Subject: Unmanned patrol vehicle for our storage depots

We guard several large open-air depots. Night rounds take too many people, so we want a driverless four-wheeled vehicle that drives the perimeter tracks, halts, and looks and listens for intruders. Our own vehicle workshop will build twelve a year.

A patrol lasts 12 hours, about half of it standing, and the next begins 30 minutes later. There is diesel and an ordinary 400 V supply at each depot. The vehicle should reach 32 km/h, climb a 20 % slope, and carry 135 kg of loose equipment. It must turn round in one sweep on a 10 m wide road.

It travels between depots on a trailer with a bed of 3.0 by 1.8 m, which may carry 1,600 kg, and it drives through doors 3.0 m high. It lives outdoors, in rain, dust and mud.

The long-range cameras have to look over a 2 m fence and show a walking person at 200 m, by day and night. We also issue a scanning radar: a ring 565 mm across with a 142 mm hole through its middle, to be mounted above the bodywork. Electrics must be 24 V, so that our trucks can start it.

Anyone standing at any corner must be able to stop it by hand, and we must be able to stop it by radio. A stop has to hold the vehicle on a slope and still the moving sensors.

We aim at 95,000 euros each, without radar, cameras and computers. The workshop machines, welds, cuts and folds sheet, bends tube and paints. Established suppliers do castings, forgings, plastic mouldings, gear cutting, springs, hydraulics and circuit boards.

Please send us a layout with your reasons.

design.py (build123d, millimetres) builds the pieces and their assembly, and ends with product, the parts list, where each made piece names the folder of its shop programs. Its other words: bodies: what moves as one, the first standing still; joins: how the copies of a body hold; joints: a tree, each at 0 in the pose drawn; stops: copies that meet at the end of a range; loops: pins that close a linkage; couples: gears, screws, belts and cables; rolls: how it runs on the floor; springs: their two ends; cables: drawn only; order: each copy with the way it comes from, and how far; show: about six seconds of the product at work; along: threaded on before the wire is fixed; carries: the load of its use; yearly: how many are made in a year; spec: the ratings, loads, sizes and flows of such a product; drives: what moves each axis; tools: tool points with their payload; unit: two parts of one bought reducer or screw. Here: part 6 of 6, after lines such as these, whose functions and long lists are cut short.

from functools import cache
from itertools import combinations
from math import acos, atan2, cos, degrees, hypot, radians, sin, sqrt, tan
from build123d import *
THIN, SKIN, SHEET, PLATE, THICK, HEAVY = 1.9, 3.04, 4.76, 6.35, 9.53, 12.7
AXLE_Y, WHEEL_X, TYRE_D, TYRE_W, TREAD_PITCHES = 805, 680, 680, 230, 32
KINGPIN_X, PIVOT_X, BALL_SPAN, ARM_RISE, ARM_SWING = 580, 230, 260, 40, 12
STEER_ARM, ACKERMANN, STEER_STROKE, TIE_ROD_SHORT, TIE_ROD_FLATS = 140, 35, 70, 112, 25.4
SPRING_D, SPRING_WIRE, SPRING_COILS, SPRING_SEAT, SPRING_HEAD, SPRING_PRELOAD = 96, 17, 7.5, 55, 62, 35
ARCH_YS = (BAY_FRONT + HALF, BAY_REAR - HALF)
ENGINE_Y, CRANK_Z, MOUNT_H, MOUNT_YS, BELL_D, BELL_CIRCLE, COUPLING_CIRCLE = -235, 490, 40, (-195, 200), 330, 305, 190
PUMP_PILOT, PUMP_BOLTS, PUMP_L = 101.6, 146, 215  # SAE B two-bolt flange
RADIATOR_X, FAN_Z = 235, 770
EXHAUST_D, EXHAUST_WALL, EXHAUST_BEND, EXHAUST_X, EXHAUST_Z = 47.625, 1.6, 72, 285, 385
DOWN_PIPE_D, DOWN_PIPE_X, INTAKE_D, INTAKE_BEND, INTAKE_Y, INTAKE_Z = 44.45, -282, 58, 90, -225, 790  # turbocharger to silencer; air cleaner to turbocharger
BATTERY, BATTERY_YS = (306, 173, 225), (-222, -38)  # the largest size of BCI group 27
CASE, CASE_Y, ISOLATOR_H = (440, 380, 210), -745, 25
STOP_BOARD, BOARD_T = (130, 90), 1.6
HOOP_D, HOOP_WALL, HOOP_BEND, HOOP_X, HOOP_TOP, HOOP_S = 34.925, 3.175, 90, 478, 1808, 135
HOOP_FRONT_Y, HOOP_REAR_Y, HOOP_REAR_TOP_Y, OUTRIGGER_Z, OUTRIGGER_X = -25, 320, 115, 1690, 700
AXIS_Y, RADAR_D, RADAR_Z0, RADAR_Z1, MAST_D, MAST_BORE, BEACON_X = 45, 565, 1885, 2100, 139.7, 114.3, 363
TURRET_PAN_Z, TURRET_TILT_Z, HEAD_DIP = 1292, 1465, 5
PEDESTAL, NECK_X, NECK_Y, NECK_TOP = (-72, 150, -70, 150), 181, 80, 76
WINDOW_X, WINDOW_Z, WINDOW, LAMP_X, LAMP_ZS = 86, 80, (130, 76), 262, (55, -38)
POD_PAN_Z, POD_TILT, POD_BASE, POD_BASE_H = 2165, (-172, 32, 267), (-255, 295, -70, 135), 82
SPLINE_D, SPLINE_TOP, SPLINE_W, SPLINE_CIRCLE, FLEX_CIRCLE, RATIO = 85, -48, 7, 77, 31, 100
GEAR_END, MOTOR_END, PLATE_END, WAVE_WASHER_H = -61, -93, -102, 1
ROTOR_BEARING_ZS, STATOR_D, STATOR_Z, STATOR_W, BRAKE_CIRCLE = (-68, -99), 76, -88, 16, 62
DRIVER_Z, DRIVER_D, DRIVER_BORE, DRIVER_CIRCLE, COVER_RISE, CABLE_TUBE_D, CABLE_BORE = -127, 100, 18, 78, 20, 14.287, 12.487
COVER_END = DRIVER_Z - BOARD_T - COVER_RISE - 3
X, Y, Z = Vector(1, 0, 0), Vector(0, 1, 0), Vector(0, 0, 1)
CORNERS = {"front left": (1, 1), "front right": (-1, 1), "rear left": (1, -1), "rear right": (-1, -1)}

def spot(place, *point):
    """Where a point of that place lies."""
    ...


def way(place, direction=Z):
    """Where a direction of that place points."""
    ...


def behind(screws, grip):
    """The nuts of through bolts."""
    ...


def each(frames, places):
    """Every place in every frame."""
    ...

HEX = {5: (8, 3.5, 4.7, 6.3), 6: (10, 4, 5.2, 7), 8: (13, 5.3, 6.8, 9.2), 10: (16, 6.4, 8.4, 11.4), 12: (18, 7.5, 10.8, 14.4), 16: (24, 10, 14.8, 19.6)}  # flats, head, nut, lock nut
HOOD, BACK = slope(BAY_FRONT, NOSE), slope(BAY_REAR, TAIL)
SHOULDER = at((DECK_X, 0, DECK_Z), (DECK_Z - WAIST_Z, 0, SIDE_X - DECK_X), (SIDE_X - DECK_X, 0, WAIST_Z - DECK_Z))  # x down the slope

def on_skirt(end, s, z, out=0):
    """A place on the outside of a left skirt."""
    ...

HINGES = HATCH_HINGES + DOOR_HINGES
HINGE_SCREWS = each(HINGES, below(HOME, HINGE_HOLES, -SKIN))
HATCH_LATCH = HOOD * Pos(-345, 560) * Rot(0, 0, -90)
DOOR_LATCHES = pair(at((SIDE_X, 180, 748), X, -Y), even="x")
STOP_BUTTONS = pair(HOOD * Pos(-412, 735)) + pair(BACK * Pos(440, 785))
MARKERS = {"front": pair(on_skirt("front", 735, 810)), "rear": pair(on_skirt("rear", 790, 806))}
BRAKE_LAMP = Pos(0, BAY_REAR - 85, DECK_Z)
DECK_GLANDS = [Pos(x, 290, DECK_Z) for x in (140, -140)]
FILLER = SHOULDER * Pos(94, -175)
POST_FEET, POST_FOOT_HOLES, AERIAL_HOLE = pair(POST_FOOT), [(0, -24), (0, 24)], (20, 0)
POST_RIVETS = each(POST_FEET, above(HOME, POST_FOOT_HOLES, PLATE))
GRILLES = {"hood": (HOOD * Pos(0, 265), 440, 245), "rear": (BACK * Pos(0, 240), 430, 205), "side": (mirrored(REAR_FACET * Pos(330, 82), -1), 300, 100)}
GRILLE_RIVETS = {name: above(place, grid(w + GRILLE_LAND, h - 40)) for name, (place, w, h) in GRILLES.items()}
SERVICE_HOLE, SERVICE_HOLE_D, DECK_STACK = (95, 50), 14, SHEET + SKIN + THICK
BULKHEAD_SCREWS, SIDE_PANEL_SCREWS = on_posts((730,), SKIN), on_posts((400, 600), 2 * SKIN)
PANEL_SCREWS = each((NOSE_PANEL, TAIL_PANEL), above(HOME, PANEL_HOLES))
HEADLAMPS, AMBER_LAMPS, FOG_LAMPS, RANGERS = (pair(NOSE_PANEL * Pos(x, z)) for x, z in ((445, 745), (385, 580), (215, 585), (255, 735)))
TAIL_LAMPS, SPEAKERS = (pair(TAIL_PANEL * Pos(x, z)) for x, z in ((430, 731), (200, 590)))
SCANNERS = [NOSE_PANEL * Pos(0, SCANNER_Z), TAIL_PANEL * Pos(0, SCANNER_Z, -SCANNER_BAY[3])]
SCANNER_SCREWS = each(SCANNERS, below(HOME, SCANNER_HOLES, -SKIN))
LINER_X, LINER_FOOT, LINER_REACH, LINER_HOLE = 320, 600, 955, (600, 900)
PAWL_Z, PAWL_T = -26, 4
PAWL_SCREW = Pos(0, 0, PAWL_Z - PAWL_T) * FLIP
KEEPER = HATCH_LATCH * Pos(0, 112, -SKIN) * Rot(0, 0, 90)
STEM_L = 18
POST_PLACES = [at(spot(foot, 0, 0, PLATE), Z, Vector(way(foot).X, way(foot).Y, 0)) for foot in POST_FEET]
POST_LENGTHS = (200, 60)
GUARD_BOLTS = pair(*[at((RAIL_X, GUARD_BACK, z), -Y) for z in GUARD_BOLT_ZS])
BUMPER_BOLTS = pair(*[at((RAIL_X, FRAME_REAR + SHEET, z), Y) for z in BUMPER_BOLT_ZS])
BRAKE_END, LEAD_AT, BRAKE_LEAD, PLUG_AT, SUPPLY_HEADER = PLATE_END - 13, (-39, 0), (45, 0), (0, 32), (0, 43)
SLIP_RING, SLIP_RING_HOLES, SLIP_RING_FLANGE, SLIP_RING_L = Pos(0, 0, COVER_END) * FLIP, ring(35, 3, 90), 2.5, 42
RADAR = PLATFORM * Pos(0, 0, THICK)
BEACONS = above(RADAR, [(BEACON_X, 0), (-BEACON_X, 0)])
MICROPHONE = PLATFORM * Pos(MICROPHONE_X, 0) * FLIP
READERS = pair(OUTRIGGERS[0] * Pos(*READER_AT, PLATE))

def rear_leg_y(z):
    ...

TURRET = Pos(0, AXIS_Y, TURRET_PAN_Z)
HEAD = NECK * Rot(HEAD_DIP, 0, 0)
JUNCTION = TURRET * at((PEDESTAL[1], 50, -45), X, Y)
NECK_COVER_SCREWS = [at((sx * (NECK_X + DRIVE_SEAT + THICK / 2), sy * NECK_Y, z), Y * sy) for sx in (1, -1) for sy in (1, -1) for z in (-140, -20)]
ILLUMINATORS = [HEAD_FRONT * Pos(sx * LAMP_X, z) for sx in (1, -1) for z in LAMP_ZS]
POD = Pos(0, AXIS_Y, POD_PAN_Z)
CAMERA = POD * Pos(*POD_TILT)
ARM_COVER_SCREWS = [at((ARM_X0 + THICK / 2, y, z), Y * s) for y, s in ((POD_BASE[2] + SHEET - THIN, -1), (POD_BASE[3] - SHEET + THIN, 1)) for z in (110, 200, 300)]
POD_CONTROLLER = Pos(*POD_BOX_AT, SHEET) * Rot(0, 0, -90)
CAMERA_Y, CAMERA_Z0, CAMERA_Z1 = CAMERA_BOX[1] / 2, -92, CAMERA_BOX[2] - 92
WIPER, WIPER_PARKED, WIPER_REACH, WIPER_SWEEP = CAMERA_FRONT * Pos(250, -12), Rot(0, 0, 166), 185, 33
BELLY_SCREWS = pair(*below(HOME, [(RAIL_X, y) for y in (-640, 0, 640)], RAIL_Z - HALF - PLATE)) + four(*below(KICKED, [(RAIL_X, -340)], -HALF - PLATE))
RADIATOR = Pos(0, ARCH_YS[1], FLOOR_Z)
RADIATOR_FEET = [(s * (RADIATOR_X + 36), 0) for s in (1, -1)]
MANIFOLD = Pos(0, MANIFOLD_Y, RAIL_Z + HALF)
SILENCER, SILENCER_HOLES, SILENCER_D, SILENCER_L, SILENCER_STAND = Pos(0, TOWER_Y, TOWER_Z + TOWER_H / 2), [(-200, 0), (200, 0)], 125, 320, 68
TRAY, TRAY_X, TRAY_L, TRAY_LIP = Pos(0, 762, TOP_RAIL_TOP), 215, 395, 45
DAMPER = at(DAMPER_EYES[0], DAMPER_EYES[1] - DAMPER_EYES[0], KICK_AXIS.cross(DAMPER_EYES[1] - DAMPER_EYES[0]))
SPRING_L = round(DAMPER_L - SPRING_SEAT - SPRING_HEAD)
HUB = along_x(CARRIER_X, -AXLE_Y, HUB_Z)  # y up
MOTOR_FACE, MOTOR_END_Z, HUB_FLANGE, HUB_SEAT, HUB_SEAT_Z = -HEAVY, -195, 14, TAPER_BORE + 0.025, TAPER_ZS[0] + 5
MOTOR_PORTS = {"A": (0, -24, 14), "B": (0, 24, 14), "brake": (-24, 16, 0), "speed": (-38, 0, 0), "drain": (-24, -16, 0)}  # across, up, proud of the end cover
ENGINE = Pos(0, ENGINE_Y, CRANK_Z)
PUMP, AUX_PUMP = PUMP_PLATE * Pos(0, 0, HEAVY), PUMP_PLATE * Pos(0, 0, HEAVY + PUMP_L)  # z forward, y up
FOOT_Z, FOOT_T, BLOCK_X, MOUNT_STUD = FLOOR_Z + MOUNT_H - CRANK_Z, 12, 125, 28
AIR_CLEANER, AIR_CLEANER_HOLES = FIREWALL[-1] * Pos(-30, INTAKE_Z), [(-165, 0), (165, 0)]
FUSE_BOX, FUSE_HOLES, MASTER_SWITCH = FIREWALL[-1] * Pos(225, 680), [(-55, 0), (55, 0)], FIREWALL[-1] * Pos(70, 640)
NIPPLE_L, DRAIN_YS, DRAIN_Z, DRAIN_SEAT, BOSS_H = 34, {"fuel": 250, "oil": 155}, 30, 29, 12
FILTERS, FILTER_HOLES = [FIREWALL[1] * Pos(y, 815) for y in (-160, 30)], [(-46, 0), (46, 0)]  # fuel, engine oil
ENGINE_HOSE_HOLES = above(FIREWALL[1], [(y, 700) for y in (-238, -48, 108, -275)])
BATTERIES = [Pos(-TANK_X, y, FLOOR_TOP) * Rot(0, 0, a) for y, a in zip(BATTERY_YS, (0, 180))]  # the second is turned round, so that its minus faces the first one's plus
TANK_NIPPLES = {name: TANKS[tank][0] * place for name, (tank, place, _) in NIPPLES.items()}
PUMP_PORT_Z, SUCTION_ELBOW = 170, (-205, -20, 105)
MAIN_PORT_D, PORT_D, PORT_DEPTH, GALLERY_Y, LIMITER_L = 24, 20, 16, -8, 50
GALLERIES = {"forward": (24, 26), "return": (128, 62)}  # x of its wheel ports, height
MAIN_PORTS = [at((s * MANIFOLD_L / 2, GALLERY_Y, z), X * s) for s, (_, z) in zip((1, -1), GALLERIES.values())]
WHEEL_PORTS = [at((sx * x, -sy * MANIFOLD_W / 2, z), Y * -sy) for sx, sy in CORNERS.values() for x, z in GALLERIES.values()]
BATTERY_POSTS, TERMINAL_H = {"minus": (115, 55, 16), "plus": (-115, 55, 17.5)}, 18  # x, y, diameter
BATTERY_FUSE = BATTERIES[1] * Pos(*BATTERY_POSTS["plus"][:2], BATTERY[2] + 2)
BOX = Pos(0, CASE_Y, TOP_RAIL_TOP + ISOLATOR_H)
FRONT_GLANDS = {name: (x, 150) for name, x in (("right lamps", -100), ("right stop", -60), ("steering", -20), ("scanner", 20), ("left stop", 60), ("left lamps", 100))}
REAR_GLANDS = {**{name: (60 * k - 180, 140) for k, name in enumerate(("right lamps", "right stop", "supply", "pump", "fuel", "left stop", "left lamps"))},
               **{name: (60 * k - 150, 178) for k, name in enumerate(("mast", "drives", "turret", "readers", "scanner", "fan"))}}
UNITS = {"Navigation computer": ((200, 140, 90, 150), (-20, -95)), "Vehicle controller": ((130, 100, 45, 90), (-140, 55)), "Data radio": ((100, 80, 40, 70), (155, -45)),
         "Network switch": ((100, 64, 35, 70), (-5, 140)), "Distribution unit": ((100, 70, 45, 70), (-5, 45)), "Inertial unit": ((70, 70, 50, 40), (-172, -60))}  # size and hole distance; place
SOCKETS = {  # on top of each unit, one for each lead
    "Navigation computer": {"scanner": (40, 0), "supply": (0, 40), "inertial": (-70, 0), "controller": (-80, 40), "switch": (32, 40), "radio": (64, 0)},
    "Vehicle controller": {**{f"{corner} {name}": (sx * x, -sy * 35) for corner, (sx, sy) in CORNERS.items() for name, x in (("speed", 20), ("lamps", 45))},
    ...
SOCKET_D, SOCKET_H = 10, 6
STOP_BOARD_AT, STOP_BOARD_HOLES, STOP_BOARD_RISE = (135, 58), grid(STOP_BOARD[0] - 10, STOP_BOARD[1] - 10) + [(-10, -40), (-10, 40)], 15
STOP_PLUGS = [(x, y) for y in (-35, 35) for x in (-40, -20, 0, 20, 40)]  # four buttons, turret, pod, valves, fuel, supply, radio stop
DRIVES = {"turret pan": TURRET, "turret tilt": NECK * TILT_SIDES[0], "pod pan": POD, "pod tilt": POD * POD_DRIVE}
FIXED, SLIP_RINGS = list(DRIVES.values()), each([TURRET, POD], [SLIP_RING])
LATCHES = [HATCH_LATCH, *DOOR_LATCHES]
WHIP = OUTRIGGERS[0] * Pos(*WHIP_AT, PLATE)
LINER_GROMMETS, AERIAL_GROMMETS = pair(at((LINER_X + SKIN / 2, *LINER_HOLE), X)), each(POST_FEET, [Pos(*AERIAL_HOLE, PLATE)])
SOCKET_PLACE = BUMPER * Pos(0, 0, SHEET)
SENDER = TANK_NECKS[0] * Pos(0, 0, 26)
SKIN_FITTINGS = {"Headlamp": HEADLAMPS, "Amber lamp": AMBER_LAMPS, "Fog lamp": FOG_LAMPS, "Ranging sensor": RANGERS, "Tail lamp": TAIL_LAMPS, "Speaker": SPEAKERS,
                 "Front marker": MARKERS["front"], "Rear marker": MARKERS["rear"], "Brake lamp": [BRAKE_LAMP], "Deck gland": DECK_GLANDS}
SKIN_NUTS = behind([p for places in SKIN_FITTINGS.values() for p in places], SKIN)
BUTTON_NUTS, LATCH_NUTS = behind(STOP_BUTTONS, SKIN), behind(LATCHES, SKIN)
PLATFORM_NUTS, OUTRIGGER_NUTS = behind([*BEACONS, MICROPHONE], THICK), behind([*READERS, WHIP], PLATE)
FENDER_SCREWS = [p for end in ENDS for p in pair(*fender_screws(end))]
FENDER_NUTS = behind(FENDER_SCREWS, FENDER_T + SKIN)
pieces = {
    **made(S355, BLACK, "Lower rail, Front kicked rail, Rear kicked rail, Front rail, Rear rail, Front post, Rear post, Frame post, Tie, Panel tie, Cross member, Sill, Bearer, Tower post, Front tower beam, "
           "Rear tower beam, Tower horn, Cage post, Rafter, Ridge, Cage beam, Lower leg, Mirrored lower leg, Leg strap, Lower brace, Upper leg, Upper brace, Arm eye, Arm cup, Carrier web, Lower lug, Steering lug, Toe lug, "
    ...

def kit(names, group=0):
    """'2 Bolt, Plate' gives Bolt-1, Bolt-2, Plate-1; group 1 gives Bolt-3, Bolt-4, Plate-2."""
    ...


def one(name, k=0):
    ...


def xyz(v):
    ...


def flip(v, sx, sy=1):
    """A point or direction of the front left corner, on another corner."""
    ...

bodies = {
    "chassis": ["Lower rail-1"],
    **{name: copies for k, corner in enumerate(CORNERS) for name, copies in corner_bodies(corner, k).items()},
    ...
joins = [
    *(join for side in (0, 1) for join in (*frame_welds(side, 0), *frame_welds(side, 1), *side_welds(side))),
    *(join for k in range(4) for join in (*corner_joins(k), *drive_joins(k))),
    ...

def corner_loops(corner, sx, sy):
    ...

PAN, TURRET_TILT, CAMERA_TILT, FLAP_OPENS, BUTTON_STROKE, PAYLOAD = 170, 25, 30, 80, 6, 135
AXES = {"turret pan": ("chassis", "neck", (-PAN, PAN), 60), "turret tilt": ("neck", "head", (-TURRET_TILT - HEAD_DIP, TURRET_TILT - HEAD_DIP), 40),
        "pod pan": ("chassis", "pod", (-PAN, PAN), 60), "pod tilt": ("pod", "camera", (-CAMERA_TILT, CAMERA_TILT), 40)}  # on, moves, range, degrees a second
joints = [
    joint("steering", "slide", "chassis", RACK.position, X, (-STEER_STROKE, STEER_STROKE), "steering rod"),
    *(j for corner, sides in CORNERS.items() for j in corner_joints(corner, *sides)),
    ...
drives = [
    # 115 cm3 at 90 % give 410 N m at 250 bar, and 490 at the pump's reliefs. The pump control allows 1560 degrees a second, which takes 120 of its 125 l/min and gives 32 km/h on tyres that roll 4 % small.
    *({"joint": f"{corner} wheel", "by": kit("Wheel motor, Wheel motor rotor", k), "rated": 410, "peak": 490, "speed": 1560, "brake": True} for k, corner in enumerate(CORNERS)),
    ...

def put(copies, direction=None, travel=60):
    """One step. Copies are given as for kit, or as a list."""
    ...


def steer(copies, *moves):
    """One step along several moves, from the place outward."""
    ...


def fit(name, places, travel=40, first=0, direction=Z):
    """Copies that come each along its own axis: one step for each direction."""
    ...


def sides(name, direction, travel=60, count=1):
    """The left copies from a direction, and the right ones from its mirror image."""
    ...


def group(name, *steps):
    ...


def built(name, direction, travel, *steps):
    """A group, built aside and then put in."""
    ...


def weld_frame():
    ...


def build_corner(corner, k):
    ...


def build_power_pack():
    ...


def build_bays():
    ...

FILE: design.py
def build_shell():
    wings = [put(f"{end} left wing, {end} right wing", Y * s) for end, s in (("Front", -1), ("Rear", 1))]
    fenders = [built(f"{end} {side} fender", flip(way(on_skirt(end.lower(), 0, 0)), sx), 60, put(f"{end} {side} flare"), put(kit(f"{end} fender flange", k), Z))
               for end in ("Front", "Rear") for k, (side, sx) in enumerate((("left", 1), ("right", -1)))]
    posts = [built(f"{name} post", way(POST_FEET[k]), 60, put(kit("Post foot", k)), put(f"{name} post", Z)) for k, name in enumerate(("Long", "Short"))]
    return built(
        "shell", Z, 1000, put("Deck"), put("Left mast pad", way(SHOULDER)), put("Right mast pad", flip(way(SHOULDER), -1)), *wings, put("4 Bulkhead, Nose panel, Tail panel", -Z, 400), put("2 Front liner, 2 Rear liner", -Z, 600), put("Scanner bay", -Y),
        put("2 Hatch ledge", -way(HOOD)), put("2 Cover ledge", -way(BACK)), put("Side grille", -way(GRILLES["side"][0])), fit("Grille rivet", GRILLE_RIVETS["side"], first=8),
        *fenders, fit("Fender screw", FENDER_SCREWS), fit("Fender nut", FENDER_NUTS, 25), *posts, fit("Post rivet", POST_RIVETS), fit("Aerial grommet", AERIAL_GROMMETS, 12), fit("Liner grommet", LINER_GROMMETS),
        *(fit(name, places) for name, places in SKIN_FITTINGS.items()), fit("Lamp nut", SKIN_NUTS, 25),
        *(put(kit("Stop switch, Stop mushroom", k), way(p), 80) for k, p in enumerate(STOP_BUTTONS)), fit("Stop switch nut", BUTTON_NUTS, 55),
        fit("Laser scanner", SCANNERS, 200), fit("Scanner screw", SCANNER_SCREWS), put("Fuel filler, Filler cap", way(FILLER), 80), put("Filler nut", -way(FILLER)),
        built("hatch", way(HOOD), 100, put("Hatch"), put("Keeper, Hood grille", -way(HOOD)), put("4 Grille rivet", way(HOOD))),
        put("Left door", way(SHOULDER)), put("Right door", flip(way(SHOULDER), -1)),
        *(put(kit("Fixed leaf, Moving leaf", k), way(p)) for k, p in enumerate(HINGES)), fit("Hinge screw", HINGE_SCREWS, 25),
        put("Hatch latch, Hatch handle", way(HATCH_LATCH)), *(put(kit("Door latch, Door handle", k), way(p)) for k, p in enumerate(DOOR_LATCHES)), fit("Latch nut", LATCH_NUTS),
        [{**steer("Hatch pawl", X * 20, -Z * 7, X * 95, -Z * 60)[0], "turn": {"at": xyz(spot(KEEPER, 0, 0, PAWL_Z - PAWL_T + SKIN)), "axis": xyz(way(HATCH_LATCH, X)), "angle": 4}}],
        sides("Door pawl", -X), fit("Pawl screw", each(LATCHES, [PAWL_SCREW])))


def build_outside():
    return [*fit("Shell screw", BULKHEAD_SCREWS + PANEL_SCREWS), *sides("Side panel", X, 100), *fit("Side panel screw", SIDE_PANEL_SCREWS),
            *built("rear cover", way(BACK), 100, put("Rear cover"), put("Rear grille", -way(BACK)), put(kit("4 Grille rivet", 1), way(BACK))), *put("6 Cover screw", way(BACK)),
            *put("Satellite antenna, Rear whip", Z),
            *built("guard", -Y, 300, put("Guard rail"), put("2 Guard upright", -Z), put("2 Guard loop", -Z), put("8 Lamp bar, 3 Scanner bow", -Y, 250), put("Scanner band", -Y, 200), put("Scanner hood", -Y, 200),
                   put("2 Guard foot", Y), put("Tow bar", X, 450), sides("Tow eye", X)),
            *built("bumper", Y, 100, put("Bumper"), put("4 Bumper rib, Service socket", Y), put("Socket nut", -Y)),
            *fit("Guard bolt", GUARD_BOLTS + BUMPER_BOLTS, 90), *fit("Guard nut", behind(GUARD_BOLTS + BUMPER_BOLTS, 0), 25), *put("Belly plate", -Z), *fit("Belly screw", BELLY_SCREWS),
            *(step for k, (sx, _) in enumerate(CORNERS.values()) for step in put(kit("Rim, Tyre", k), X * sx, 350) + put(kit("5 Wheel nut", k), X * sx, 80))]


def build_drive(name):
    k, up = list(DRIVES).index(name), way(DRIVES[name])
    top, rear = (lambda names, travel=40, s=s: put(kit(names, k), up * s, travel) for s in (1, -1))
    slip_ring = [put(kit("Slip ring, Slip ring rotor", k // 2), -up), put(kit("3 Drive cover screw", len(DRIVES) + k // 2), -up)] if "pan" in name else []
    bearing = lambda i: kit("Rotor bearing outer ring, Rotor bearing inner ring", 2 * k + i)
    return [
        *group(f"{name} rotor", put(kit("Rotor shaft", k)), rear("Magnet rotor", 60), put(bearing(0), up), put(bearing(1), -up)),
        *group(f"{name} motor", put(kit("Motor housing", k)), rear("Stator"), put([f"@{name} rotor"], -up, 80), rear("Wave washer"), rear("Bearing plate", 60), top("Wave generator"), rear("Brake coil, Brake disc"),
               rear("3 Brake screw"), rear("Motor encoder ring")),
        *group(f"{name} output", put(kit("Output flange", k)), top("Dowel"), rear("Cable tube"), rear("Output bearing outer ring, Output bearing inner ring", 150), rear("Clamp ring", 150),
               rear("Flexspline", 150), rear("9 Flexspline screw")),
        *group(f"{name} drive", put(kit("Gear housing", k)), rear("Circular spline"), rear("6 Spline screw"), put([f"@{name} output"], up, 160), top("Seal cap"), top("3 Seal cap screw"), top("Drive seal"),
               put([f"@{name} motor"], -up, 120), rear("3 Housing screw", 70), rear("3 Board standoff"), rear("Driver board"), rear("Output encoder ring"), rear("3 Cover standoff"),
               built(f"{name} cover", -up, 70, put(kit("Drive cover", k)), rear("Drive socket")), rear("3 Drive cover screw"), *slip_ring)]


def mount_screws(name):
    return put(kit("6 Drive mount screw", list(DRIVES).index(name)), way(DRIVES[name]))


def build_turret():
    up, front = way(HEAD), way(HEAD, -Y)
    return [
        *build_drive("turret pan"), *build_drive("turret tilt"),
        *built("pedestal", Z, 200, put("Pedestal flange"), put("Pedestal wall", Z), put("Pedestal side", X), put("Pedestal top", Z), put("Junction box", X), steer("Junction nut", -X * 30, (-115, -50, 0), -Z * 150),
               put(["@turret pan drive"], -Z, 200), mount_screws("turret pan")),
        *put("8 Pedestal screw", Z, 30), *put("Deck grommet", -Z, 30),
        *group("idler", put("Idler housing"), put("Idler bearing outer ring, Idler bearing inner ring", -X)),
        *built("neck", Z, 100, put("Neck floor"), sides("Neck cheek", X), steer(["@turret tilt drive"], -X * 20, Z * 200), mount_screws("turret tilt"), steer(["@idler"], X * 20, Z * 200), put("6 Idler screw", -X)),
        *put("6 Neck screw", Z), *put("Neck cover", Y, 120), *put(["Neck cover-2"], -Y, 120), *fit("Neck cover screw", NECK_COVER_SCREWS),
        *group("head", put("Head front"), put("Left head cheek, Right head cheek", -front), put("Camera shelf", -front, 350), put("Head floor", -up, 200), put("Head rear", -front), sides("Head grommet", X),
               put("2 Head seal", up, 320), put("Vent plug", -front),
               put("Bezel", front), put("6 Bezel screw, Head window, Head thermal window, 4 Illuminator", front),
               put("4 Illuminator nut", -front, 25), put("Turret daylight camera, Turret thermal camera, Video processor", up, 200), put("4 Turret camera screw", -up), put("2 Processor screw", -front),
               put("Heat sink", -front), put("4 Heat sink screw", -front)),
        *steer(["@head"], X * 5, up * 300), *put("6 Output screw", X), *put("Trunnion", -X), *put("3 Trunnion screw", -X), *put("Head cover", up, 320), *sides("Head cover screw", X, count=3)]


def build_mast():
    normal = way(SHOULDER)
    return [
        *built("hoop", Z, 800, put("2 Hoop foot"), put("Front hoop, Rear hoop", Z), sides("Hoop gusset", way(SHOULDER, X)), sides("Hoop tie", X), sides("Outrigger", X), put("2 Saddle, 2 Mast saddle", Z),
               built("platform", Z, 100, put("Platform"), put("Mast, 2 Beacon", Z), put("6 Mast screw, Microphone", -Z), fit("Platform nut", PLATFORM_NUTS, 25)),
               put("12 Platform bolt", Z), put("Radar base, Radar antenna, Radome", Z, 350), put("4 Radar bolt", -Z)),
        *sides("Hoop bolt", normal, count=8), *put("2 Tag reader, Front whip", Z), *put("3 Outrigger nut", -Z, 25), *build_drive("pod pan"), *build_drive("pod tilt"),
        *built("mast cap", Z, 200, put("Mast cap"), put(["@pod pan drive"], -Z), mount_screws("pod pan")), *put("6 Mast cap screw", Z),
        *built("pod", Z, 100, put("Pod tray"), put("2 Pod wall, Pod rib, Pod arm", Z, 120), put(["@pod tilt drive"], -X), mount_screws("pod tilt"), put("Pod controller", Z, 120), put("Pod shelf, 2 Pod controller screw", -Z),
               put("2 Pod shelf screw", -Z)),
        *put(kit("6 Output screw", 1), Z), *put("Pod gasket", Z), *put(kit("4 Lid spacer", 3), Z),
        *built("pod lid", Z, 100, put("Pod lid"), put("Pod box", Z), put("Pod box end", Z)), *put("4 Pod lid screw", Z),
        *built("arm cover", -X, 200, put("Arm cover"), put("Arm cap", Z), put("Drive box", -X), put("Drive box end", -X), put("Pod fin", -Z)), *fit("Arm cover screw", ARM_COVER_SCREWS),
        *group("camera", put("Camera shell"), put("Camera front, Camera back", Z, 200), put("Pod thermal window, Pod daylight window", -Y), put("Wiper motor, Wiper, Wiper blade", -Y), put(["Wiper nut-1", "Vent plug-2"], Y, 25),
               put("Pod thermal camera, Pod daylight camera", Z, 200), put("4 Pod camera screw", -Z)),
        *steer(["@camera"], X * 5, Z * 250), *put(kit("6 Output screw", 2), X, 25), *put("Camera gasket", Z), *put(kit("6 Lid spacer", 1), Z), *put("Sunshield", Z), *put("6 Sunshield screw", Z)]


order = [*weld_frame(), *steer("Steering cylinder, Steering rod", -Y * 200, -Z * 40, X * 700), *steer("4 Steering bolt", -Y * 100, Z * 450),
         *(step for k, corner in enumerate(CORNERS) for step in build_corner(corner, k)),
         *group("manifold", put("Manifold"), fit("Main fitting", MAIN_PORTS), put(["Screw plug-3"], X), fit("Flow limiter", WHEEL_PORTS[::2]), fit("Wheel fitting", WHEEL_PORTS[1::2])),
         *steer(["@manifold"], Y * 20, Z * 400), *put("2 Manifold screw", Z, 130),
         *build_power_pack(), *build_bays(), *build_shell(), *build_outside(), *build_turret(), *build_mast()]


# ---------------------------------------------------------------- Hoses and cables

def cable(d, *runs, finish="black rubber", radius=None):
    """Each run is a body and corner points on it, rounded to 3.3 diameters unless its bends are preformed; the corners of a run on no body only steer a slack loop."""
    corners = [(body, Vector(p)) for body, *points in runs for p in points]
    headings = [(b - a).normalized() for (_, a), (_, b) in zip(corners, corners[1:])]
    through = []
    for (body, p), into, out in zip(corners, headings[:1] + headings, headings + headings[-1:]):
        setback = (radius or 3.3 * d) * tan(radians(into.get_angle(out)) / 2)
        bend = [(p - into * setback, into), (p + out * setback, out)] if setback > 0.2 else [(p, out)]
        through += [[body, xyz(q), xyz(heading)] for q, heading in bend if body]
    return {"d": d, "finish": finish, "through": through}


def fixed(d, *points, **more):
    return cable(d, ("chassis", *points), **more)


def on_side(sx, *points):
    return [flip(p, sx) for p in points]


def lead(place, stand=STEM_L, out=25, x=0):
    """From the end of a stem, straight out behind it."""
    return [spot(place, x, 0, -stand), spot(place, x, 0, -stand - out)]


def chain(places, body="chassis", d=5):
    """Links lamps one after another."""
    return [cable(d, (body, *lead(a, 4, 39, 2.7), *lead(b, 4, 39, -2.7)[::-1])) for a, b in zip(places, places[1:])]


def riser(z, target, socket):
    """From a socket in the electronics box up to height z."""
    if target == "Stop board":
        (u, v), (dx, dy), top = STOP_BOARD_AT, STOP_PLUGS[socket], STOP_BOARD_RISE + BOARD_T
    else:
        (u, v), (dx, dy), top = UNITS[target][1], SOCKETS[target][socket], UNITS[target][0][2] + SOCKET_H
    return [spot(BOX, u + dx, v + dy, h) for h in (SKIN + top, z)]


def from_box(end, gland, rise, *target):
    """From a unit out through a gland in the front (-1) or rear (1) end of the box; two leads in one gland lie one over the other."""
    x, z = (FRONT_GLANDS if end < 0 else REAR_GLANDS)[gland]
    return riser(z + rise, *target) + [spot(BOX, x, end * (CASE[1] / 2 + reach), z + rise) for reach in (-36, 60)]


def in_box(a, b, d=5):
    return fixed(d, *riser(120, *a), *riser(120, *b)[::-1])


def trunk(sx, z, x=298):
    """Along a firewall, from the electronics box to behind the radiator."""
    return on_side(sx, (x - 50, -400, z + 120), (x, -300, z), (x, 480, z))


# At a steered wheel each line is clamped ahead of the steering cylinder, and bows past its port: the length for full lock at full bump and droop.
SMALL_LOOPS = {"brake": ((70, -805, 405), (190, -905, 445)), "drain": ((80, -825, 415), (45, -905, 390)), "speed": ((65, -975, 420), (35, -890, 435))}  # clamp, bow
STEERED_LOOPS = {"front left": {"A": ((65, -785, 320), (125, -855, 435)), "B": ((110, -735, 340), (195, -915, 385)), **SMALL_LOOPS},
                 "front right": {"A": ((100, -770, 325), (200, -890, 440)), "B": ((40, -730, 310), (75, -870, 380)), **SMALL_LOOPS}}
LOOP_LEAD = 70  # the straight before the port


def to_motor(corner, port, start):
    """The slack loop from the frame to a wheel motor."""
    y, z, stand = MOTOR_PORTS[port]
    tip = flip(spot(HUB, y, z, MOTOR_END_Z - stand), *CORNERS[corner])
    sx, sy = CORNERS[corner]
    loop, bend = (on_side(sx, *STEERED_LOOPS[corner][port]), tip.X - sx * LOOP_LEAD) if sy > 0 else ([], Vector(start[-1]).X)
    return [("chassis", *start, *loop), (None, (bend, tip.Y, tip.Z)), (f"{corner} carrier", tip)]


def wheel_lines(corner):
    """The right motors face the other way, so their two main hoses are crossed; each motor's case drains into the pump's."""
    sx, sy = CORNERS[corner]
    k, reach, hand = list(CORNERS).index(corner), -sy * 660, corner.split()[1]
    (feed_x, _), (back_x, _) = GALLERIES.values()
    feed, back = ([spot(MANIFOLD * port, 0, 0, s)] for port, s in zip(WHEEL_PORTS[2 * k:2 * k + 2], (LIMITER_L, 18)))
    hose_z, over = back[0].Z + 2, -sy * (AXLE_Y - MOTOR_PORTS["brake"][0])
    if sy > 0:
        feed, back = [*feed, (sx * feed_x, reach - 30, feed[0].Z)], [*back, (sx * back_x, reach, back[0].Z)]
        brake = [spot(PUMP, sx * 70, 50, PUMP_L), *on_side(sx, (70, -600, 530), (100, -700, 505))]
        drain = [spot(PUMP, sx * 92, -52, PUMP_L), *on_side(sx, (92, -545, CRANK_Z - 52), (92, -595, 495), (75, -700, 490))]
        speed = [*from_box(-1, f"{hand} lamps", -2.6, "Vehicle controller", f"{corner} speed"), *on_side(sx, (100, -995, 470))]
    else:
        feed += on_side(sx, (feed_x, -405, feed[0].Z), (feed_x, -350, hose_z + 16), (100, -250, hose_z), (130, -140, hose_z), (130, 300, hose_z), (60, 500, hose_z), (60, reach, hose_z))
        back += on_side(sx, (back_x, -330, hose_z), (165, -200, hose_z), (165, 300, hose_z), (back_x, 500, hose_z), (back_x, reach, hose_z))
        brake = [spot(PUMP, sx * 100, -45, PUMP_L - 50), *on_side(sx, (140, -413, 445), (205, -413, 400), (205, -260, hose_z), (205, 300, hose_z), (205, 420, 400), (115, 520, 400), (115, 740, 500), (120, over, 500), (120, over, 430))]
        drain = [spot(PUMP, sx * 78, -55, 115), *on_side(sx, (110, -363, 435), (190, -363, 390), (190, -260, hose_z), (190, 300, hose_z), (190, 410, 380), (85, 500, 378), (85, 740, 480), (85, over, 480), (85, over, 400))]
        speed = [*from_box(1, f"{hand} lamps", -2.6, "Vehicle controller", f"{corner} speed"), *trunk(sx, 480), *on_side(sx, (60, 520, 450), (60, 850, 450), (60, 850, 400))]
    lines = zip(("A", "B")[::sx] + ("brake", "drain", "speed"), (feed, back, brake, drain, speed), (20, 20, 10, 10, 4))
    return [cable(d, *to_motor(corner, port, start)) for port, start, d in lines]


def main_hose(k):
    port, pump = spot(MANIFOLD * MAIN_PORTS[k], 0, 0, 18), spot(PUMP, (118, -118)[k], 0, PUMP_PORT_Z)
    return fixed(28, port, (port.X * 1.47, port.Y, port.Z), (port.X * 1.47, pump.Y, pump.Z), pump)


def engine_hoses():
    """Diameters are outside ones: filler and suction 32 in 40, oil return 16 in 22, fuel 8 in 14, intake 50 in 58.

    The steering valve returns its oil through the drive pump's case and the cooler to the tank.
    The intake hose has moulded elbows; the exhaust's down pipe is mandrel-bent, with a bellows in its long straight.
    """
    suction, neck, drain = (spot(p, 0, 0, NIPPLE_L) for p in TANK_NIPPLES.values())
    cleaner, turbo, filler, elbow = spot(AIR_CLEANER, 150, 0, 90), spot(ENGINE, -215, 250, 240), FILLER * Pos(0, 0, SHEET), PUMP * Pos(*SUCTION_ELBOW)
    core, inlet = ARCH_YS[1] - 28, spot(elbow, 0, 0, -34)
    to_valve = lambda sx: on_side(sx, (122, -665, 536), (25, -665, 536), (25, -665, 492))
    return [fixed(40, spot(filler, 0, 0, -45), spot(filler, 0, 0, -182), (neck.X, neck.Y, 770), neck),
            fixed(40, suction, (-190, suction.Y, suction.Z), (inlet.X, -110, inlet.Z), inlet),
            fixed(22, spot(elbow, 40, -8, 21), (inlet.X + 40, -425, 443), (inlet.X + 40, -525, 472), (-38, -525, 472)),
            fixed(22, (-78, -345, 545), (-240, -345, 545), (-235, -200, 545), (-235, -120, 585), (-235, 80, 585), (-160, 250, 535), (-160, core, 535)),
            fixed(22, (-215, core, 535), (-215, 300, 535), (-240, drain.Y, drain.Z), drain),
            fixed(12, (38, -525, 515), (122, -525, 515), *to_valve(1)), fixed(12, (-78, -373, 536), (-122, -373, 536), *to_valve(-1)),
            fixed(INTAKE_D, cleaner, (cleaner.X, INTAKE_Y, INTAKE_Z), (turbo.X, INTAKE_Y, INTAKE_Z), turbo - Y * 60, turbo, radius=INTAKE_BEND),
            fixed(DOWN_PIPE_D, turbo + Y * 190, turbo + Y * 224, (DOWN_PIPE_X, 340, 745), (DOWN_PIPE_X, 700, 800), spot(SILENCER, DOWN_PIPE_X, 0, SILENCER_STAND),
                  spot(SILENCER, -SILENCER_L / 2 - 25, 0, SILENCER_STAND), finish="stainless steel", radius=EXHAUST_BEND),
            fixed(30, (-40, 281, 799), (-40, 274, FAN_Z + 235), (-40, core, FAN_Z + 235)), fixed(30, (-100, core, 535), (-100, 265, 535))]


def filter_hoses():
    """Fuel from the tank through its filter to the injection pump, and the spill back; engine oil to its filter and back."""
    (fuel_in, fuel_out), oil = ([spot(f, s * 30, 0, 55) for s in sides] for f, sides in zip(FILTERS, ((1, -1), (-1, 1))))
    feed, oil_out, oil_back, spill = (p.position for p in ENGINE_HOSE_HOLES)
    through = lambda hole, start, x: [start, (start.X, hole.Y, start.Z), (start.X, hole.Y, hole.Z), (x, hole.Y, hole.Z)]
    draw, back = spot(SENDER, -7.5, -23, 20), spot(SENDER, 7.5, -23, 20)
    return [fixed(14, draw, draw - Y * 90, (480, -82, fuel_in.Z), (fuel_in.X, -82, fuel_in.Z), fuel_in), fixed(14, *through(feed, fuel_out, 175), (175, -110, 640), (175, -45, 640)),
            fixed(14, (145, -45, 690), (145, spill.Y, spill.Z), (580, spill.Y, spill.Z), (580, 40, back.Z), back - Y * 70, back),
            *(fixed(14, *through(hole, start, 268), (268, y, 485), (BLOCK_X + 30, y, 485)) for hole, start, y in zip((oil_out, oil_back), oil, (-12, 22))),
            fixed(4, spot(SENDER, 0, 0, 34), spot(SENDER, 0, 0, 190), (300, 120, 885), (240, -300, 885), *from_box(1, "fuel", 0, "Vehicle controller", "fuel level")[::-1])]


def supply_cables():
    (minus, plus), (link, _) = ([spot(b, x, y, BATTERY[2] + TERMINAL_H) for x, y, _ in BATTERY_POSTS.values()] for b in BATTERIES)
    up, red, starter, earth, fuse = Z * 40, "red rubber", (-203, -100, 535), spot(RADIATOR, *RADIATOR_FEET[0], 6 + HEX[8][1]), spot(BATTERY_FUSE, 32, 0, 36)
    return [fixed(11, plus, plus + up, link + up, link), fixed(11, minus, minus + Z * 38, (-240, minus.Y, minus.Z + 38), (-142, -190, 575)),
            fixed(8, minus - X * 4, minus - X * 4 + Z * 126, spot(FUSE_BOX, -60, 20, 50)),
            fixed(11, (110, 265, 430), (110, 315, 430), (earth.X, 315, 430), (earth.X, earth.Y, 430), earth),
            fixed(11, fuse, (fuse.X, fuse.Y, 640), (fuse.X, 40, 640), (-346, 40, 640), (-346, -36, 640), finish=red), fixed(10, (-346, -104, 650), (-346, -150, 650), finish=red),
            fixed(11, spot(MASTER_SWITCH, 0, 0, -STEM_L), (-265, -70, 640), (-262, -100, 535), starter, finish=red),
            fixed(9, spot(FUSE_BOX, 35, -50, 25), (-350, -260, 580), (-215, -260, 580), (-100, -260, 700), (222, -200, 790), (222, 200, 790), (222, 200, 733), finish=red),
            fixed(11, (-203, 0, 535), (-280, 0, 535), (-280, 480, 450), (0, 540, 450), (0, 1150, 380), spot(SOCKET_PLACE, 0, 0, -STEM_L), finish=red),
            fixed(10, spot(FUSE_BOX, 0, -58, 25), (-350, -225, 580), (-260, -225, 580), (-200, -420, 710), *from_box(1, "supply", 0, "Distribution unit", "input")[::-1], finish=red)]


def side_loom(side, sx):
    hand, fog, button = ("left", "right")[side], FOG_LAMPS[side], [STOP_BUTTONS[side], STOP_BUTTONS[2 + side]]
    front = [RANGERS[side], fog, AMBER_LAMPS[side], HEADLAMPS[side], MARKERS["front"][side]]
    rear = [SPEAKERS[1 - side], TAIL_LAMPS[1 - side], MARKERS["rear"][side]]
    post = POST_FEET[side] * Pos(*AERIAL_HOLE)
    aerial = [spot(POST_PLACES[side], 13, 0, POST_LENGTHS[side] - 16), spot(post, 0, 0, 22), spot(post, 0, 0, -45), flip((380, LINER_HOLE[0], LINER_HOLE[1]), sx), flip((292, LINER_HOLE[0], LINER_HOLE[1]), sx)]
    return [fixed(5, *from_box(-1, f"{hand} lamps", 2.2, "Vehicle controller", f"front {hand} lamps"), flip((105, -1060, 715), sx), *lead(front[0], 4, 39, -2.7)[::-1]), *chain(front),
            fixed(5, *from_box(1, f"{hand} lamps", 2.2, "Vehicle controller", f"rear {hand} lamps"), *trunk(sx, 500), *on_side(sx, (235, 600, 620), (235, 1060, 620)), *lead(rear[0], 4, 39, -2.7)[::-1]), *chain(rear),
            fixed(4, *from_box(-1, f"{hand} stop", 0, "Stop board", side), *on_side(sx, (65, -1050, 715), (300, -1050, 715), (412, -1050, 800)), *lead(button[0], 48, 20)[::-1]),
            fixed(4, *from_box(1, f"{hand} stop", -2.2, "Stop board", 2 + side), *trunk(sx, 520), *on_side(sx, (235, 600, 640), (235, 1045, 640), (360, 1060, 700)), *lead(button[1], 48, 30)[::-1]),
            fixed(4, *aerial, *on_side(sx, (292, 300, 900), (250, -300, 900)), *from_box(1, f"{hand} stop", 2.2, *(("Inertial unit", "antenna"), ("Data radio", "rear whip"))[side])[::-1])]


def hoop_leg(sx, inset, dy):
    """From a deck gland up the inside of the rear hoop's leg."""
    x, gland = HOOP_X - HOOP_D / 2 - inset, DECK_GLANDS[sx < 0]
    return [spot(gland, 0, dy, -70), spot(gland, 0, dy, 75), *on_side(sx, (x, rear_leg_y(1250) + dy, 1250), (x, rear_leg_y(OUTRIGGER_Z - 90) + dy, OUTRIGGER_Z - 90))]


def mast_cables():
    under, reader, beacon = HOOP_TOP - 15, [lead(p, 4, 39, x) for p in READERS for x in (-1.7, 1.7)], [lead(p, 4, 34, x) for p in BEACONS for x in (-1.7, 1.7)]
    across = lambda sx: on_side(sx, (430, AXIS_Y, OUTRIGGER_Z - 65), (430, AXIS_Y, under))
    pan = spot(POD, *PLUG_AT, COVER_END - 9)
    riser_to_radar = lambda s, *source: fixed(5, *from_box(1, "mast", 2.6 * s, *source), (-140, -250, 1000 + 2.6 * s), (-140, 290 - 2.6 * s, 1000), *hoop_leg(-1, 4, -2.6 * s),
                                              (-440, AXIS_Y + 20 - 2.6 * s, under), (-130, AXIS_Y + 3 - 2.6 * s, under), spot(RADAR, -130, 3 - 2.6 * s, 20))
    return [riser_to_radar(1, "Network switch", "radar"), riser_to_radar(-1, "Vehicle controller", "pod"),
            fixed(3, *from_box(1, "readers", -2, "Vehicle controller", "readers"), (140, -250, 1000), (140, 292, 1000), *hoop_leg(1, 3, 2), (450, AXIS_Y + 40, OUTRIGGER_Z - 70), *reader[0][::-1]),
            fixed(3, *from_box(1, "readers", 2, "Data radio", "front whip"), (146, -250, 1000), (140, 288, 1000), *hoop_leg(1, 3, -2), (450, HOOP_FRONT_Y - 42, OUTRIGGER_Z - 70), *lead(WHIP, 4, 39)[::-1]),
            fixed(3, *reader[1], *across(1), *beacon[1][::-1]), fixed(3, *beacon[0], spot(MICROPHONE, 60, 0, 25), spot(MICROPHONE, 35, 0, 25)),
            fixed(3, spot(MICROPHONE, 0, 35, 25), spot(MICROPHONE, 0, 48, 25), (-200, AXIS_Y - 40, under + 10), *beacon[2][::-1]), fixed(3, *beacon[3], *across(-1)[::-1], *reader[2][::-1]),
            fixed(5, spot(RADAR, -121, 0, 20), (-121, AXIS_Y, under + 14), (0, AXIS_Y + 25, under + 14), pan - Z * 40, pan),
            fixed(7, spot(RADAR, -130, -9, 20), (-130, AXIS_Y - 9, under + 5), (0, AXIS_Y, under + 5), spot(SLIP_RINGS[1], 0, 0, SLIP_RING_L)),
            cable(7, ("pod", spot(SLIP_RINGS[1], 0, 0, -10), spot(POD, 0, 0, SHEET + 33), spot(POD * POD_CONTROLLER, 0, -63, 33)))]


def turret_cables():
    tilt, low = DRIVES["turret tilt"], TURRET_PAN_Z + COVER_END
    pan_plug, tilt_plug = (spot(place, *PLUG_AT, COVER_END - 9) for place in (TURRET, tilt))
    head = lambda *points: ("head", *(spot(HEAD, *p) for p in points))
    lamps = [HEAD * p for p in ILLUMINATORS]
    return [fixed(5, *from_box(1, "drives", -2.6, "Vehicle controller", "turret pan"), (-10, -250, 1020), (0, pan_plug.Y, 1020), pan_plug),
            fixed(5, *from_box(1, "drives", 2.6, "Vehicle controller", "turret tilt"), (-3.6, -250, 1040), (-3.6, AXIS_Y, 1040), (-3.6, AXIS_Y, low - SLIP_RING_L)),
            fixed(7, *from_box(1, "turret", 0, "Network switch", "turret"), (10, -250, 1040), (3.6, AXIS_Y, 1040), (3.6, AXIS_Y, low - SLIP_RING_L)),
            cable(4, ("neck", (-3, AXIS_Y, low + 10), (-3, AXIS_Y, 1380), tilt_plug - X * 45, tilt_plug)),
            cable(5, ("neck", (2.4, AXIS_Y, low + 10), (2.4, AXIS_Y, TURRET_TILT_Z)), head((60, 0, 0), (230, 0, 0), (230, 0, 130), (60, 0, 130), (60, 122, 130))),
            fixed(4, *lead(JUNCTION, 4, PEDESTAL[1] - SERVICE_HOLE[0] - 4), (SERVICE_HOLE[0], AXIS_Y + SERVICE_HOLE[1], 1050), (60, -250, 1020), *from_box(1, "fuel", 3.2, "Network switch", "service")[::-1]),
            *(cable(5, head((sx * 30, 122, 135), (sx * 30, -20, 135), (sx * WINDOW_X, -70, 110), (sx * WINDOW_X, -97, 110))) for sx in (1, -1)),
            *(cable(3, head((sx * 80, 122, 140), (sx * 150, 0, 140), (sx * 150, -110, 75), (sx * 225, -110, 75)), ("head", *lead(lamps[1 - sx], 4, 34, -1.7)[::-1])) for sx in (1, -1)),
            *chain(lamps[:2], "head", 3), *chain(lamps[2:], "head", 3)]


def pod_cables():
    tilt = DRIVES["pod tilt"]
    way_up = lambda y, z: [spot(POD, *p) for p in ((150, y + 40, 50), (60, y + 40, 50), (-100, 10 + y, 45), (-215, y, 45), (-215, -43, 130), (-215, -43, POD_TILT[2] + z), (-353, -43, POD_TILT[2] + z))]
    plug, camera_run = spot(tilt, *PLUG_AT, COVER_END - 9), lambda *points: ("camera", *(spot(CAMERA, *p) for p in points))
    return [cable(4, ("pod", *way_up(20, PLUG_AT[1]), plug - X * 20, plug)),
            cable(6, ("pod", *way_up(5, 0), spot(tilt, 0, 0, -181)), camera_run((-120, 0, 0), (57, 0, 0))),
            cable(5, camera_run((153, 0, 0), (174, 0, 0))), cable(3, camera_run((236, -20, -12), (250, -20, -12), (250, THICK + 10 - CAMERA_Y, -12)))]


def drive_leads(name):
    """Phases, brake and socket, each to its plug on the driver board; the socket's pigtail is plugged in before the cover goes on."""
    run = lambda *points: (AXES[name][0], *(spot(DRIVES[name], *p) for p in points))
    header = DRIVER_Z - BOARD_T - 4
    return [cable(5, run((*LEAD_AT, STATOR_Z), (*LEAD_AT, DRIVER_Z))), cable(2, run((27, 0, PLATE_END - 6), (*BRAKE_LEAD, PLATE_END - 6), (*BRAKE_LEAD, DRIVER_Z))),
            cable(1.6, run((*PLUG_AT, COVER_END + 5), (*PLUG_AT, COVER_END + 10.5), (16, PLUG_AT[1], COVER_END + 10.5), (16, 20, header), (0, 20, header), (0, SUPPLY_HEADER[1] - 9, header)))]

# Supply rails
#   Bus, 24 V 100 A: two batteries in series, by a fuse of 250 A on the plus post and the master switch to the starter, the slave socket (all 50 mm2) and the fuse box.
#   The alternator feeds the fuse box through a fuse of 125 A (25 mm2), and the master switch breaks its field. Block and frame, joined by a strap, are the return.
#   Box supply, 24 V 50 A on a fuse of 60: fuse box to the distribution unit, which feeds the three rails below.
#   Electronics, 24 V 11.5 A, isolated: computer, controller, radio, switch and inertial unit, and through their ports the scanners and cameras.
#   Lamps and fan, 24 V 21 A: the controller's first output bank.
#   Stop rail, 24 V 17.5 A: through the stop board's fuse of 25 A and two relays of 30 A to the fuel solenoid and the controller's other three banks: turret, pod with radar, and valves.
# Drivers and inputs
#   Pump control and brake valve, steering valve and its sensor, starter and engine sensors, fuel level, fan, four speed pickups: vehicle controller, each by its own lead.
#   Lamps, ranging sensors, speakers, tag readers and microphone: vehicle controller, by five looms that loop from one to the next.
#   Pan and tilt motors (6 A, 12 A peak, drawing 3 A at most), brakes, code disc and encoder ring: the driver board of each drive, fed with 24 V and CAN at its socket.
#   Four stop buttons and the radio stop: two closed loops in series with the relay coils of the stop board.
#   Front scanner: computer. Rear scanner, radar, video processor and pod controller: network switch. The radar takes its 24 V from the pod's stop rail alone; its base passes that rail, CAN, and the network with the cameras' supply on to the pod.
# Leads are sheathed and carry both poles. Both pan axes pass theirs through a slip ring; those through a tilt axis are torsion cable. A lead through a hollow shaft gets its plug after threading.
cables = [
    *(line for corner in CORNERS for line in wheel_lines(corner)), main_hose(0), main_hose(1), *engine_hoses(), *filter_hoses(), *supply_cables(), *side_loom(0, 1), *side_loom(1, -1),
    fixed(6, *from_box(-1, "scanner", 0, "Navigation computer", "scanner"), *lead(SCANNERS[0], 0, 40)[::-1]),
    fixed(6, *from_box(1, "scanner", 0, "Network switch", "scanner"), *trunk(1, 540), (255, 600, 660), (255, 1050, 660), (0, 1060, 660), *lead(SCANNERS[1], 0, 40)[::-1]),
    fixed(6, *from_box(-1, "steering", 0, "Vehicle controller", "steering"), (-20, -995, 520), (-20, -780, 520), (-20, -740, 473), (-20, -689, 473)),
    fixed(6, *from_box(1, "pump", -2, "Vehicle controller", "pump"), (0, -350, 700), (0, -350, 618)), fixed(6, *from_box(1, "fuel", -2, "Stop board", 7), (215, -300, 740), (160, -20, 740), (160, -20, 705)),
    fixed(5, *from_box(1, "fan", 2.6, "Vehicle controller", "fan"), *trunk(1, 560)[:2], (298, 330, 560), (298, 405, 600), (RADIATOR_X + 14, 405, 600)),
    fixed(5, *from_box(1, "fan", -2.6, "Vehicle controller", "engine"), (60, -300, 720), (60, ENGINE_Y + 80, 720)),
    fixed(3, *from_box(1, "pump", 3, "Vehicle controller", "brake lamp"), (-60, -250, 1000), (0, 300, 1070), *lead(BRAKE_LAMP, 4, 50)[::-1]),
    in_box(("Distribution unit", "computer"), ("Navigation computer", "supply")), in_box(("Distribution unit", "switch"), ("Network switch", "supply")), in_box(("Distribution unit", "controller"), ("Vehicle controller", "supply"), 8),
    in_box(("Distribution unit", "stop"), ("Stop board", 8), 8), in_box(("Data radio", "stop"), ("Stop board", 9)), in_box(("Inertial unit", "computer"), ("Navigation computer", "inertial")),
    *(in_box(("Stop board", k), ("Vehicle controller", f"{rail} rail")) for k, rail in enumerate(("turret", "pod", "valve"), 4)),
    in_box(("Navigation computer", "controller"), ("Vehicle controller", "computer")), in_box(("Navigation computer", "switch"), ("Network switch", "computer")), in_box(("Navigation computer", "radio"), ("Data radio", "computer")),
    *mast_cables(), *turret_cables(), *pod_cables(), *(line for name in DRIVES for line in drive_leads(name)),
]

RIDE_HEIGHT = {"front left lower arm": 0, "front right lower arm": 0}

product = {
    "name": "Patrol vehicle",
    "yearly": 12,
    "pieces": pieces,
    "bodies": bodies,
    "joins": joins,
    "joints": joints,
    "loops": [loop for corner, signs in CORNERS.items() for loop in corner_loops(corner, *signs)],
    "stops": [{"joint": f"{corner} lower arm", "at": s * ARM_SWING, "between": kit("Damper body, Damper rod", k)} for k, corner in enumerate(CORNERS) for s in (-1, 1)],
    "couples": [*({"follows": f"{name} rotor", "drive": name, "ratio": -RATIO, "between": kit("Wave generator, Flexspline", k), "unit": True} for k, name in enumerate(DRIVES)),
                {"follows": "alternator rotor", "drive": "crankshaft", "between": kit("Alternator rotor, Crankshaft"), "belt": "Belt-1"}],
    "springs": [{"copy": one("Road spring", k), "from": [f"{corner} damper", xyz(flip(spot(DAMPER, 0, 0, SPRING_SEAT), *signs))],
                 "to": [f"{corner} damper rod", xyz(flip(spot(DAMPER, 0, 0, SPRING_SEAT + SPRING_L), *signs))]} for k, (corner, signs) in enumerate(CORNERS.items())],
    "drives": drives,
    "rolls": {"along": [0, -1, 0], "wheels": [[f"{corner} wheel", one("Tyre", k)] for k, corner in enumerate(CORNERS)]},
    "tools": [{"on": "Payload tray-1", "at": xyz(spot(TRAY, 0, 0, SHEET)), "payload_kg": PAYLOAD}],
    "carries": [{"on": ["Payload tray-1"], "newtons": round(PAYLOAD * 9.81)}],
    "cables": cables,
    "order": order,
    "show": [{"move": {**RIDE_HEIGHT, "roll": 1200, "radar antenna": 360, "fan": 720, "crankshaft": 720}, "seconds": 1.5, "steady": True},
             {"move": {**RIDE_HEIGHT, "roll": 1800, "steering": STEER_STROKE, "turret pan": 60, "pod pan": -90, "radar antenna": 720}, "seconds": 1.5},
             {"light": True, "move": {**RIDE_HEIGHT, "steering": -STEER_STROKE, "turret tilt": -20, "pod tilt": 25, "wiper": WIPER_SWEEP, "radar antenna": 1080}, "seconds": 1.5},
             {"move": {**RIDE_HEIGHT, "steering": 0, "turret pan": -60, "turret tilt": 10, "pod pan": 45, "pod tilt": -20, "wiper": 0, "radar antenna": 1440}, "seconds": 2.5}],
    "spec": {"grams": 1425000, "volts": 24, "flows": [
        {"of": "hydraulic oil", "bar": 250, "in": xyz(spot(MANIFOLD * MAIN_PORTS[0], 0, 0, 15)), "out": xyz(spot(MANIFOLD * WHEEL_PORTS[0], 0, 0, 15)), "bore": 12},
        {"of": "hydraulic oil", "bar": 250, "in": xyz(spot(MANIFOLD * WHEEL_PORTS[1], 0, 0, 15)), "out": xyz(spot(MANIFOLD * MAIN_PORTS[1], 0, 0, 15)), "bore": 12},
        {"of": "hydraulic oil", "bar": 0, "in": xyz(spot(TANK_NIPPLES["return"], 0, 0, 30)), "out": xyz(spot(TANK_NIPPLES["suction"], 0, 0, 30)), "bore": 11}]},
}
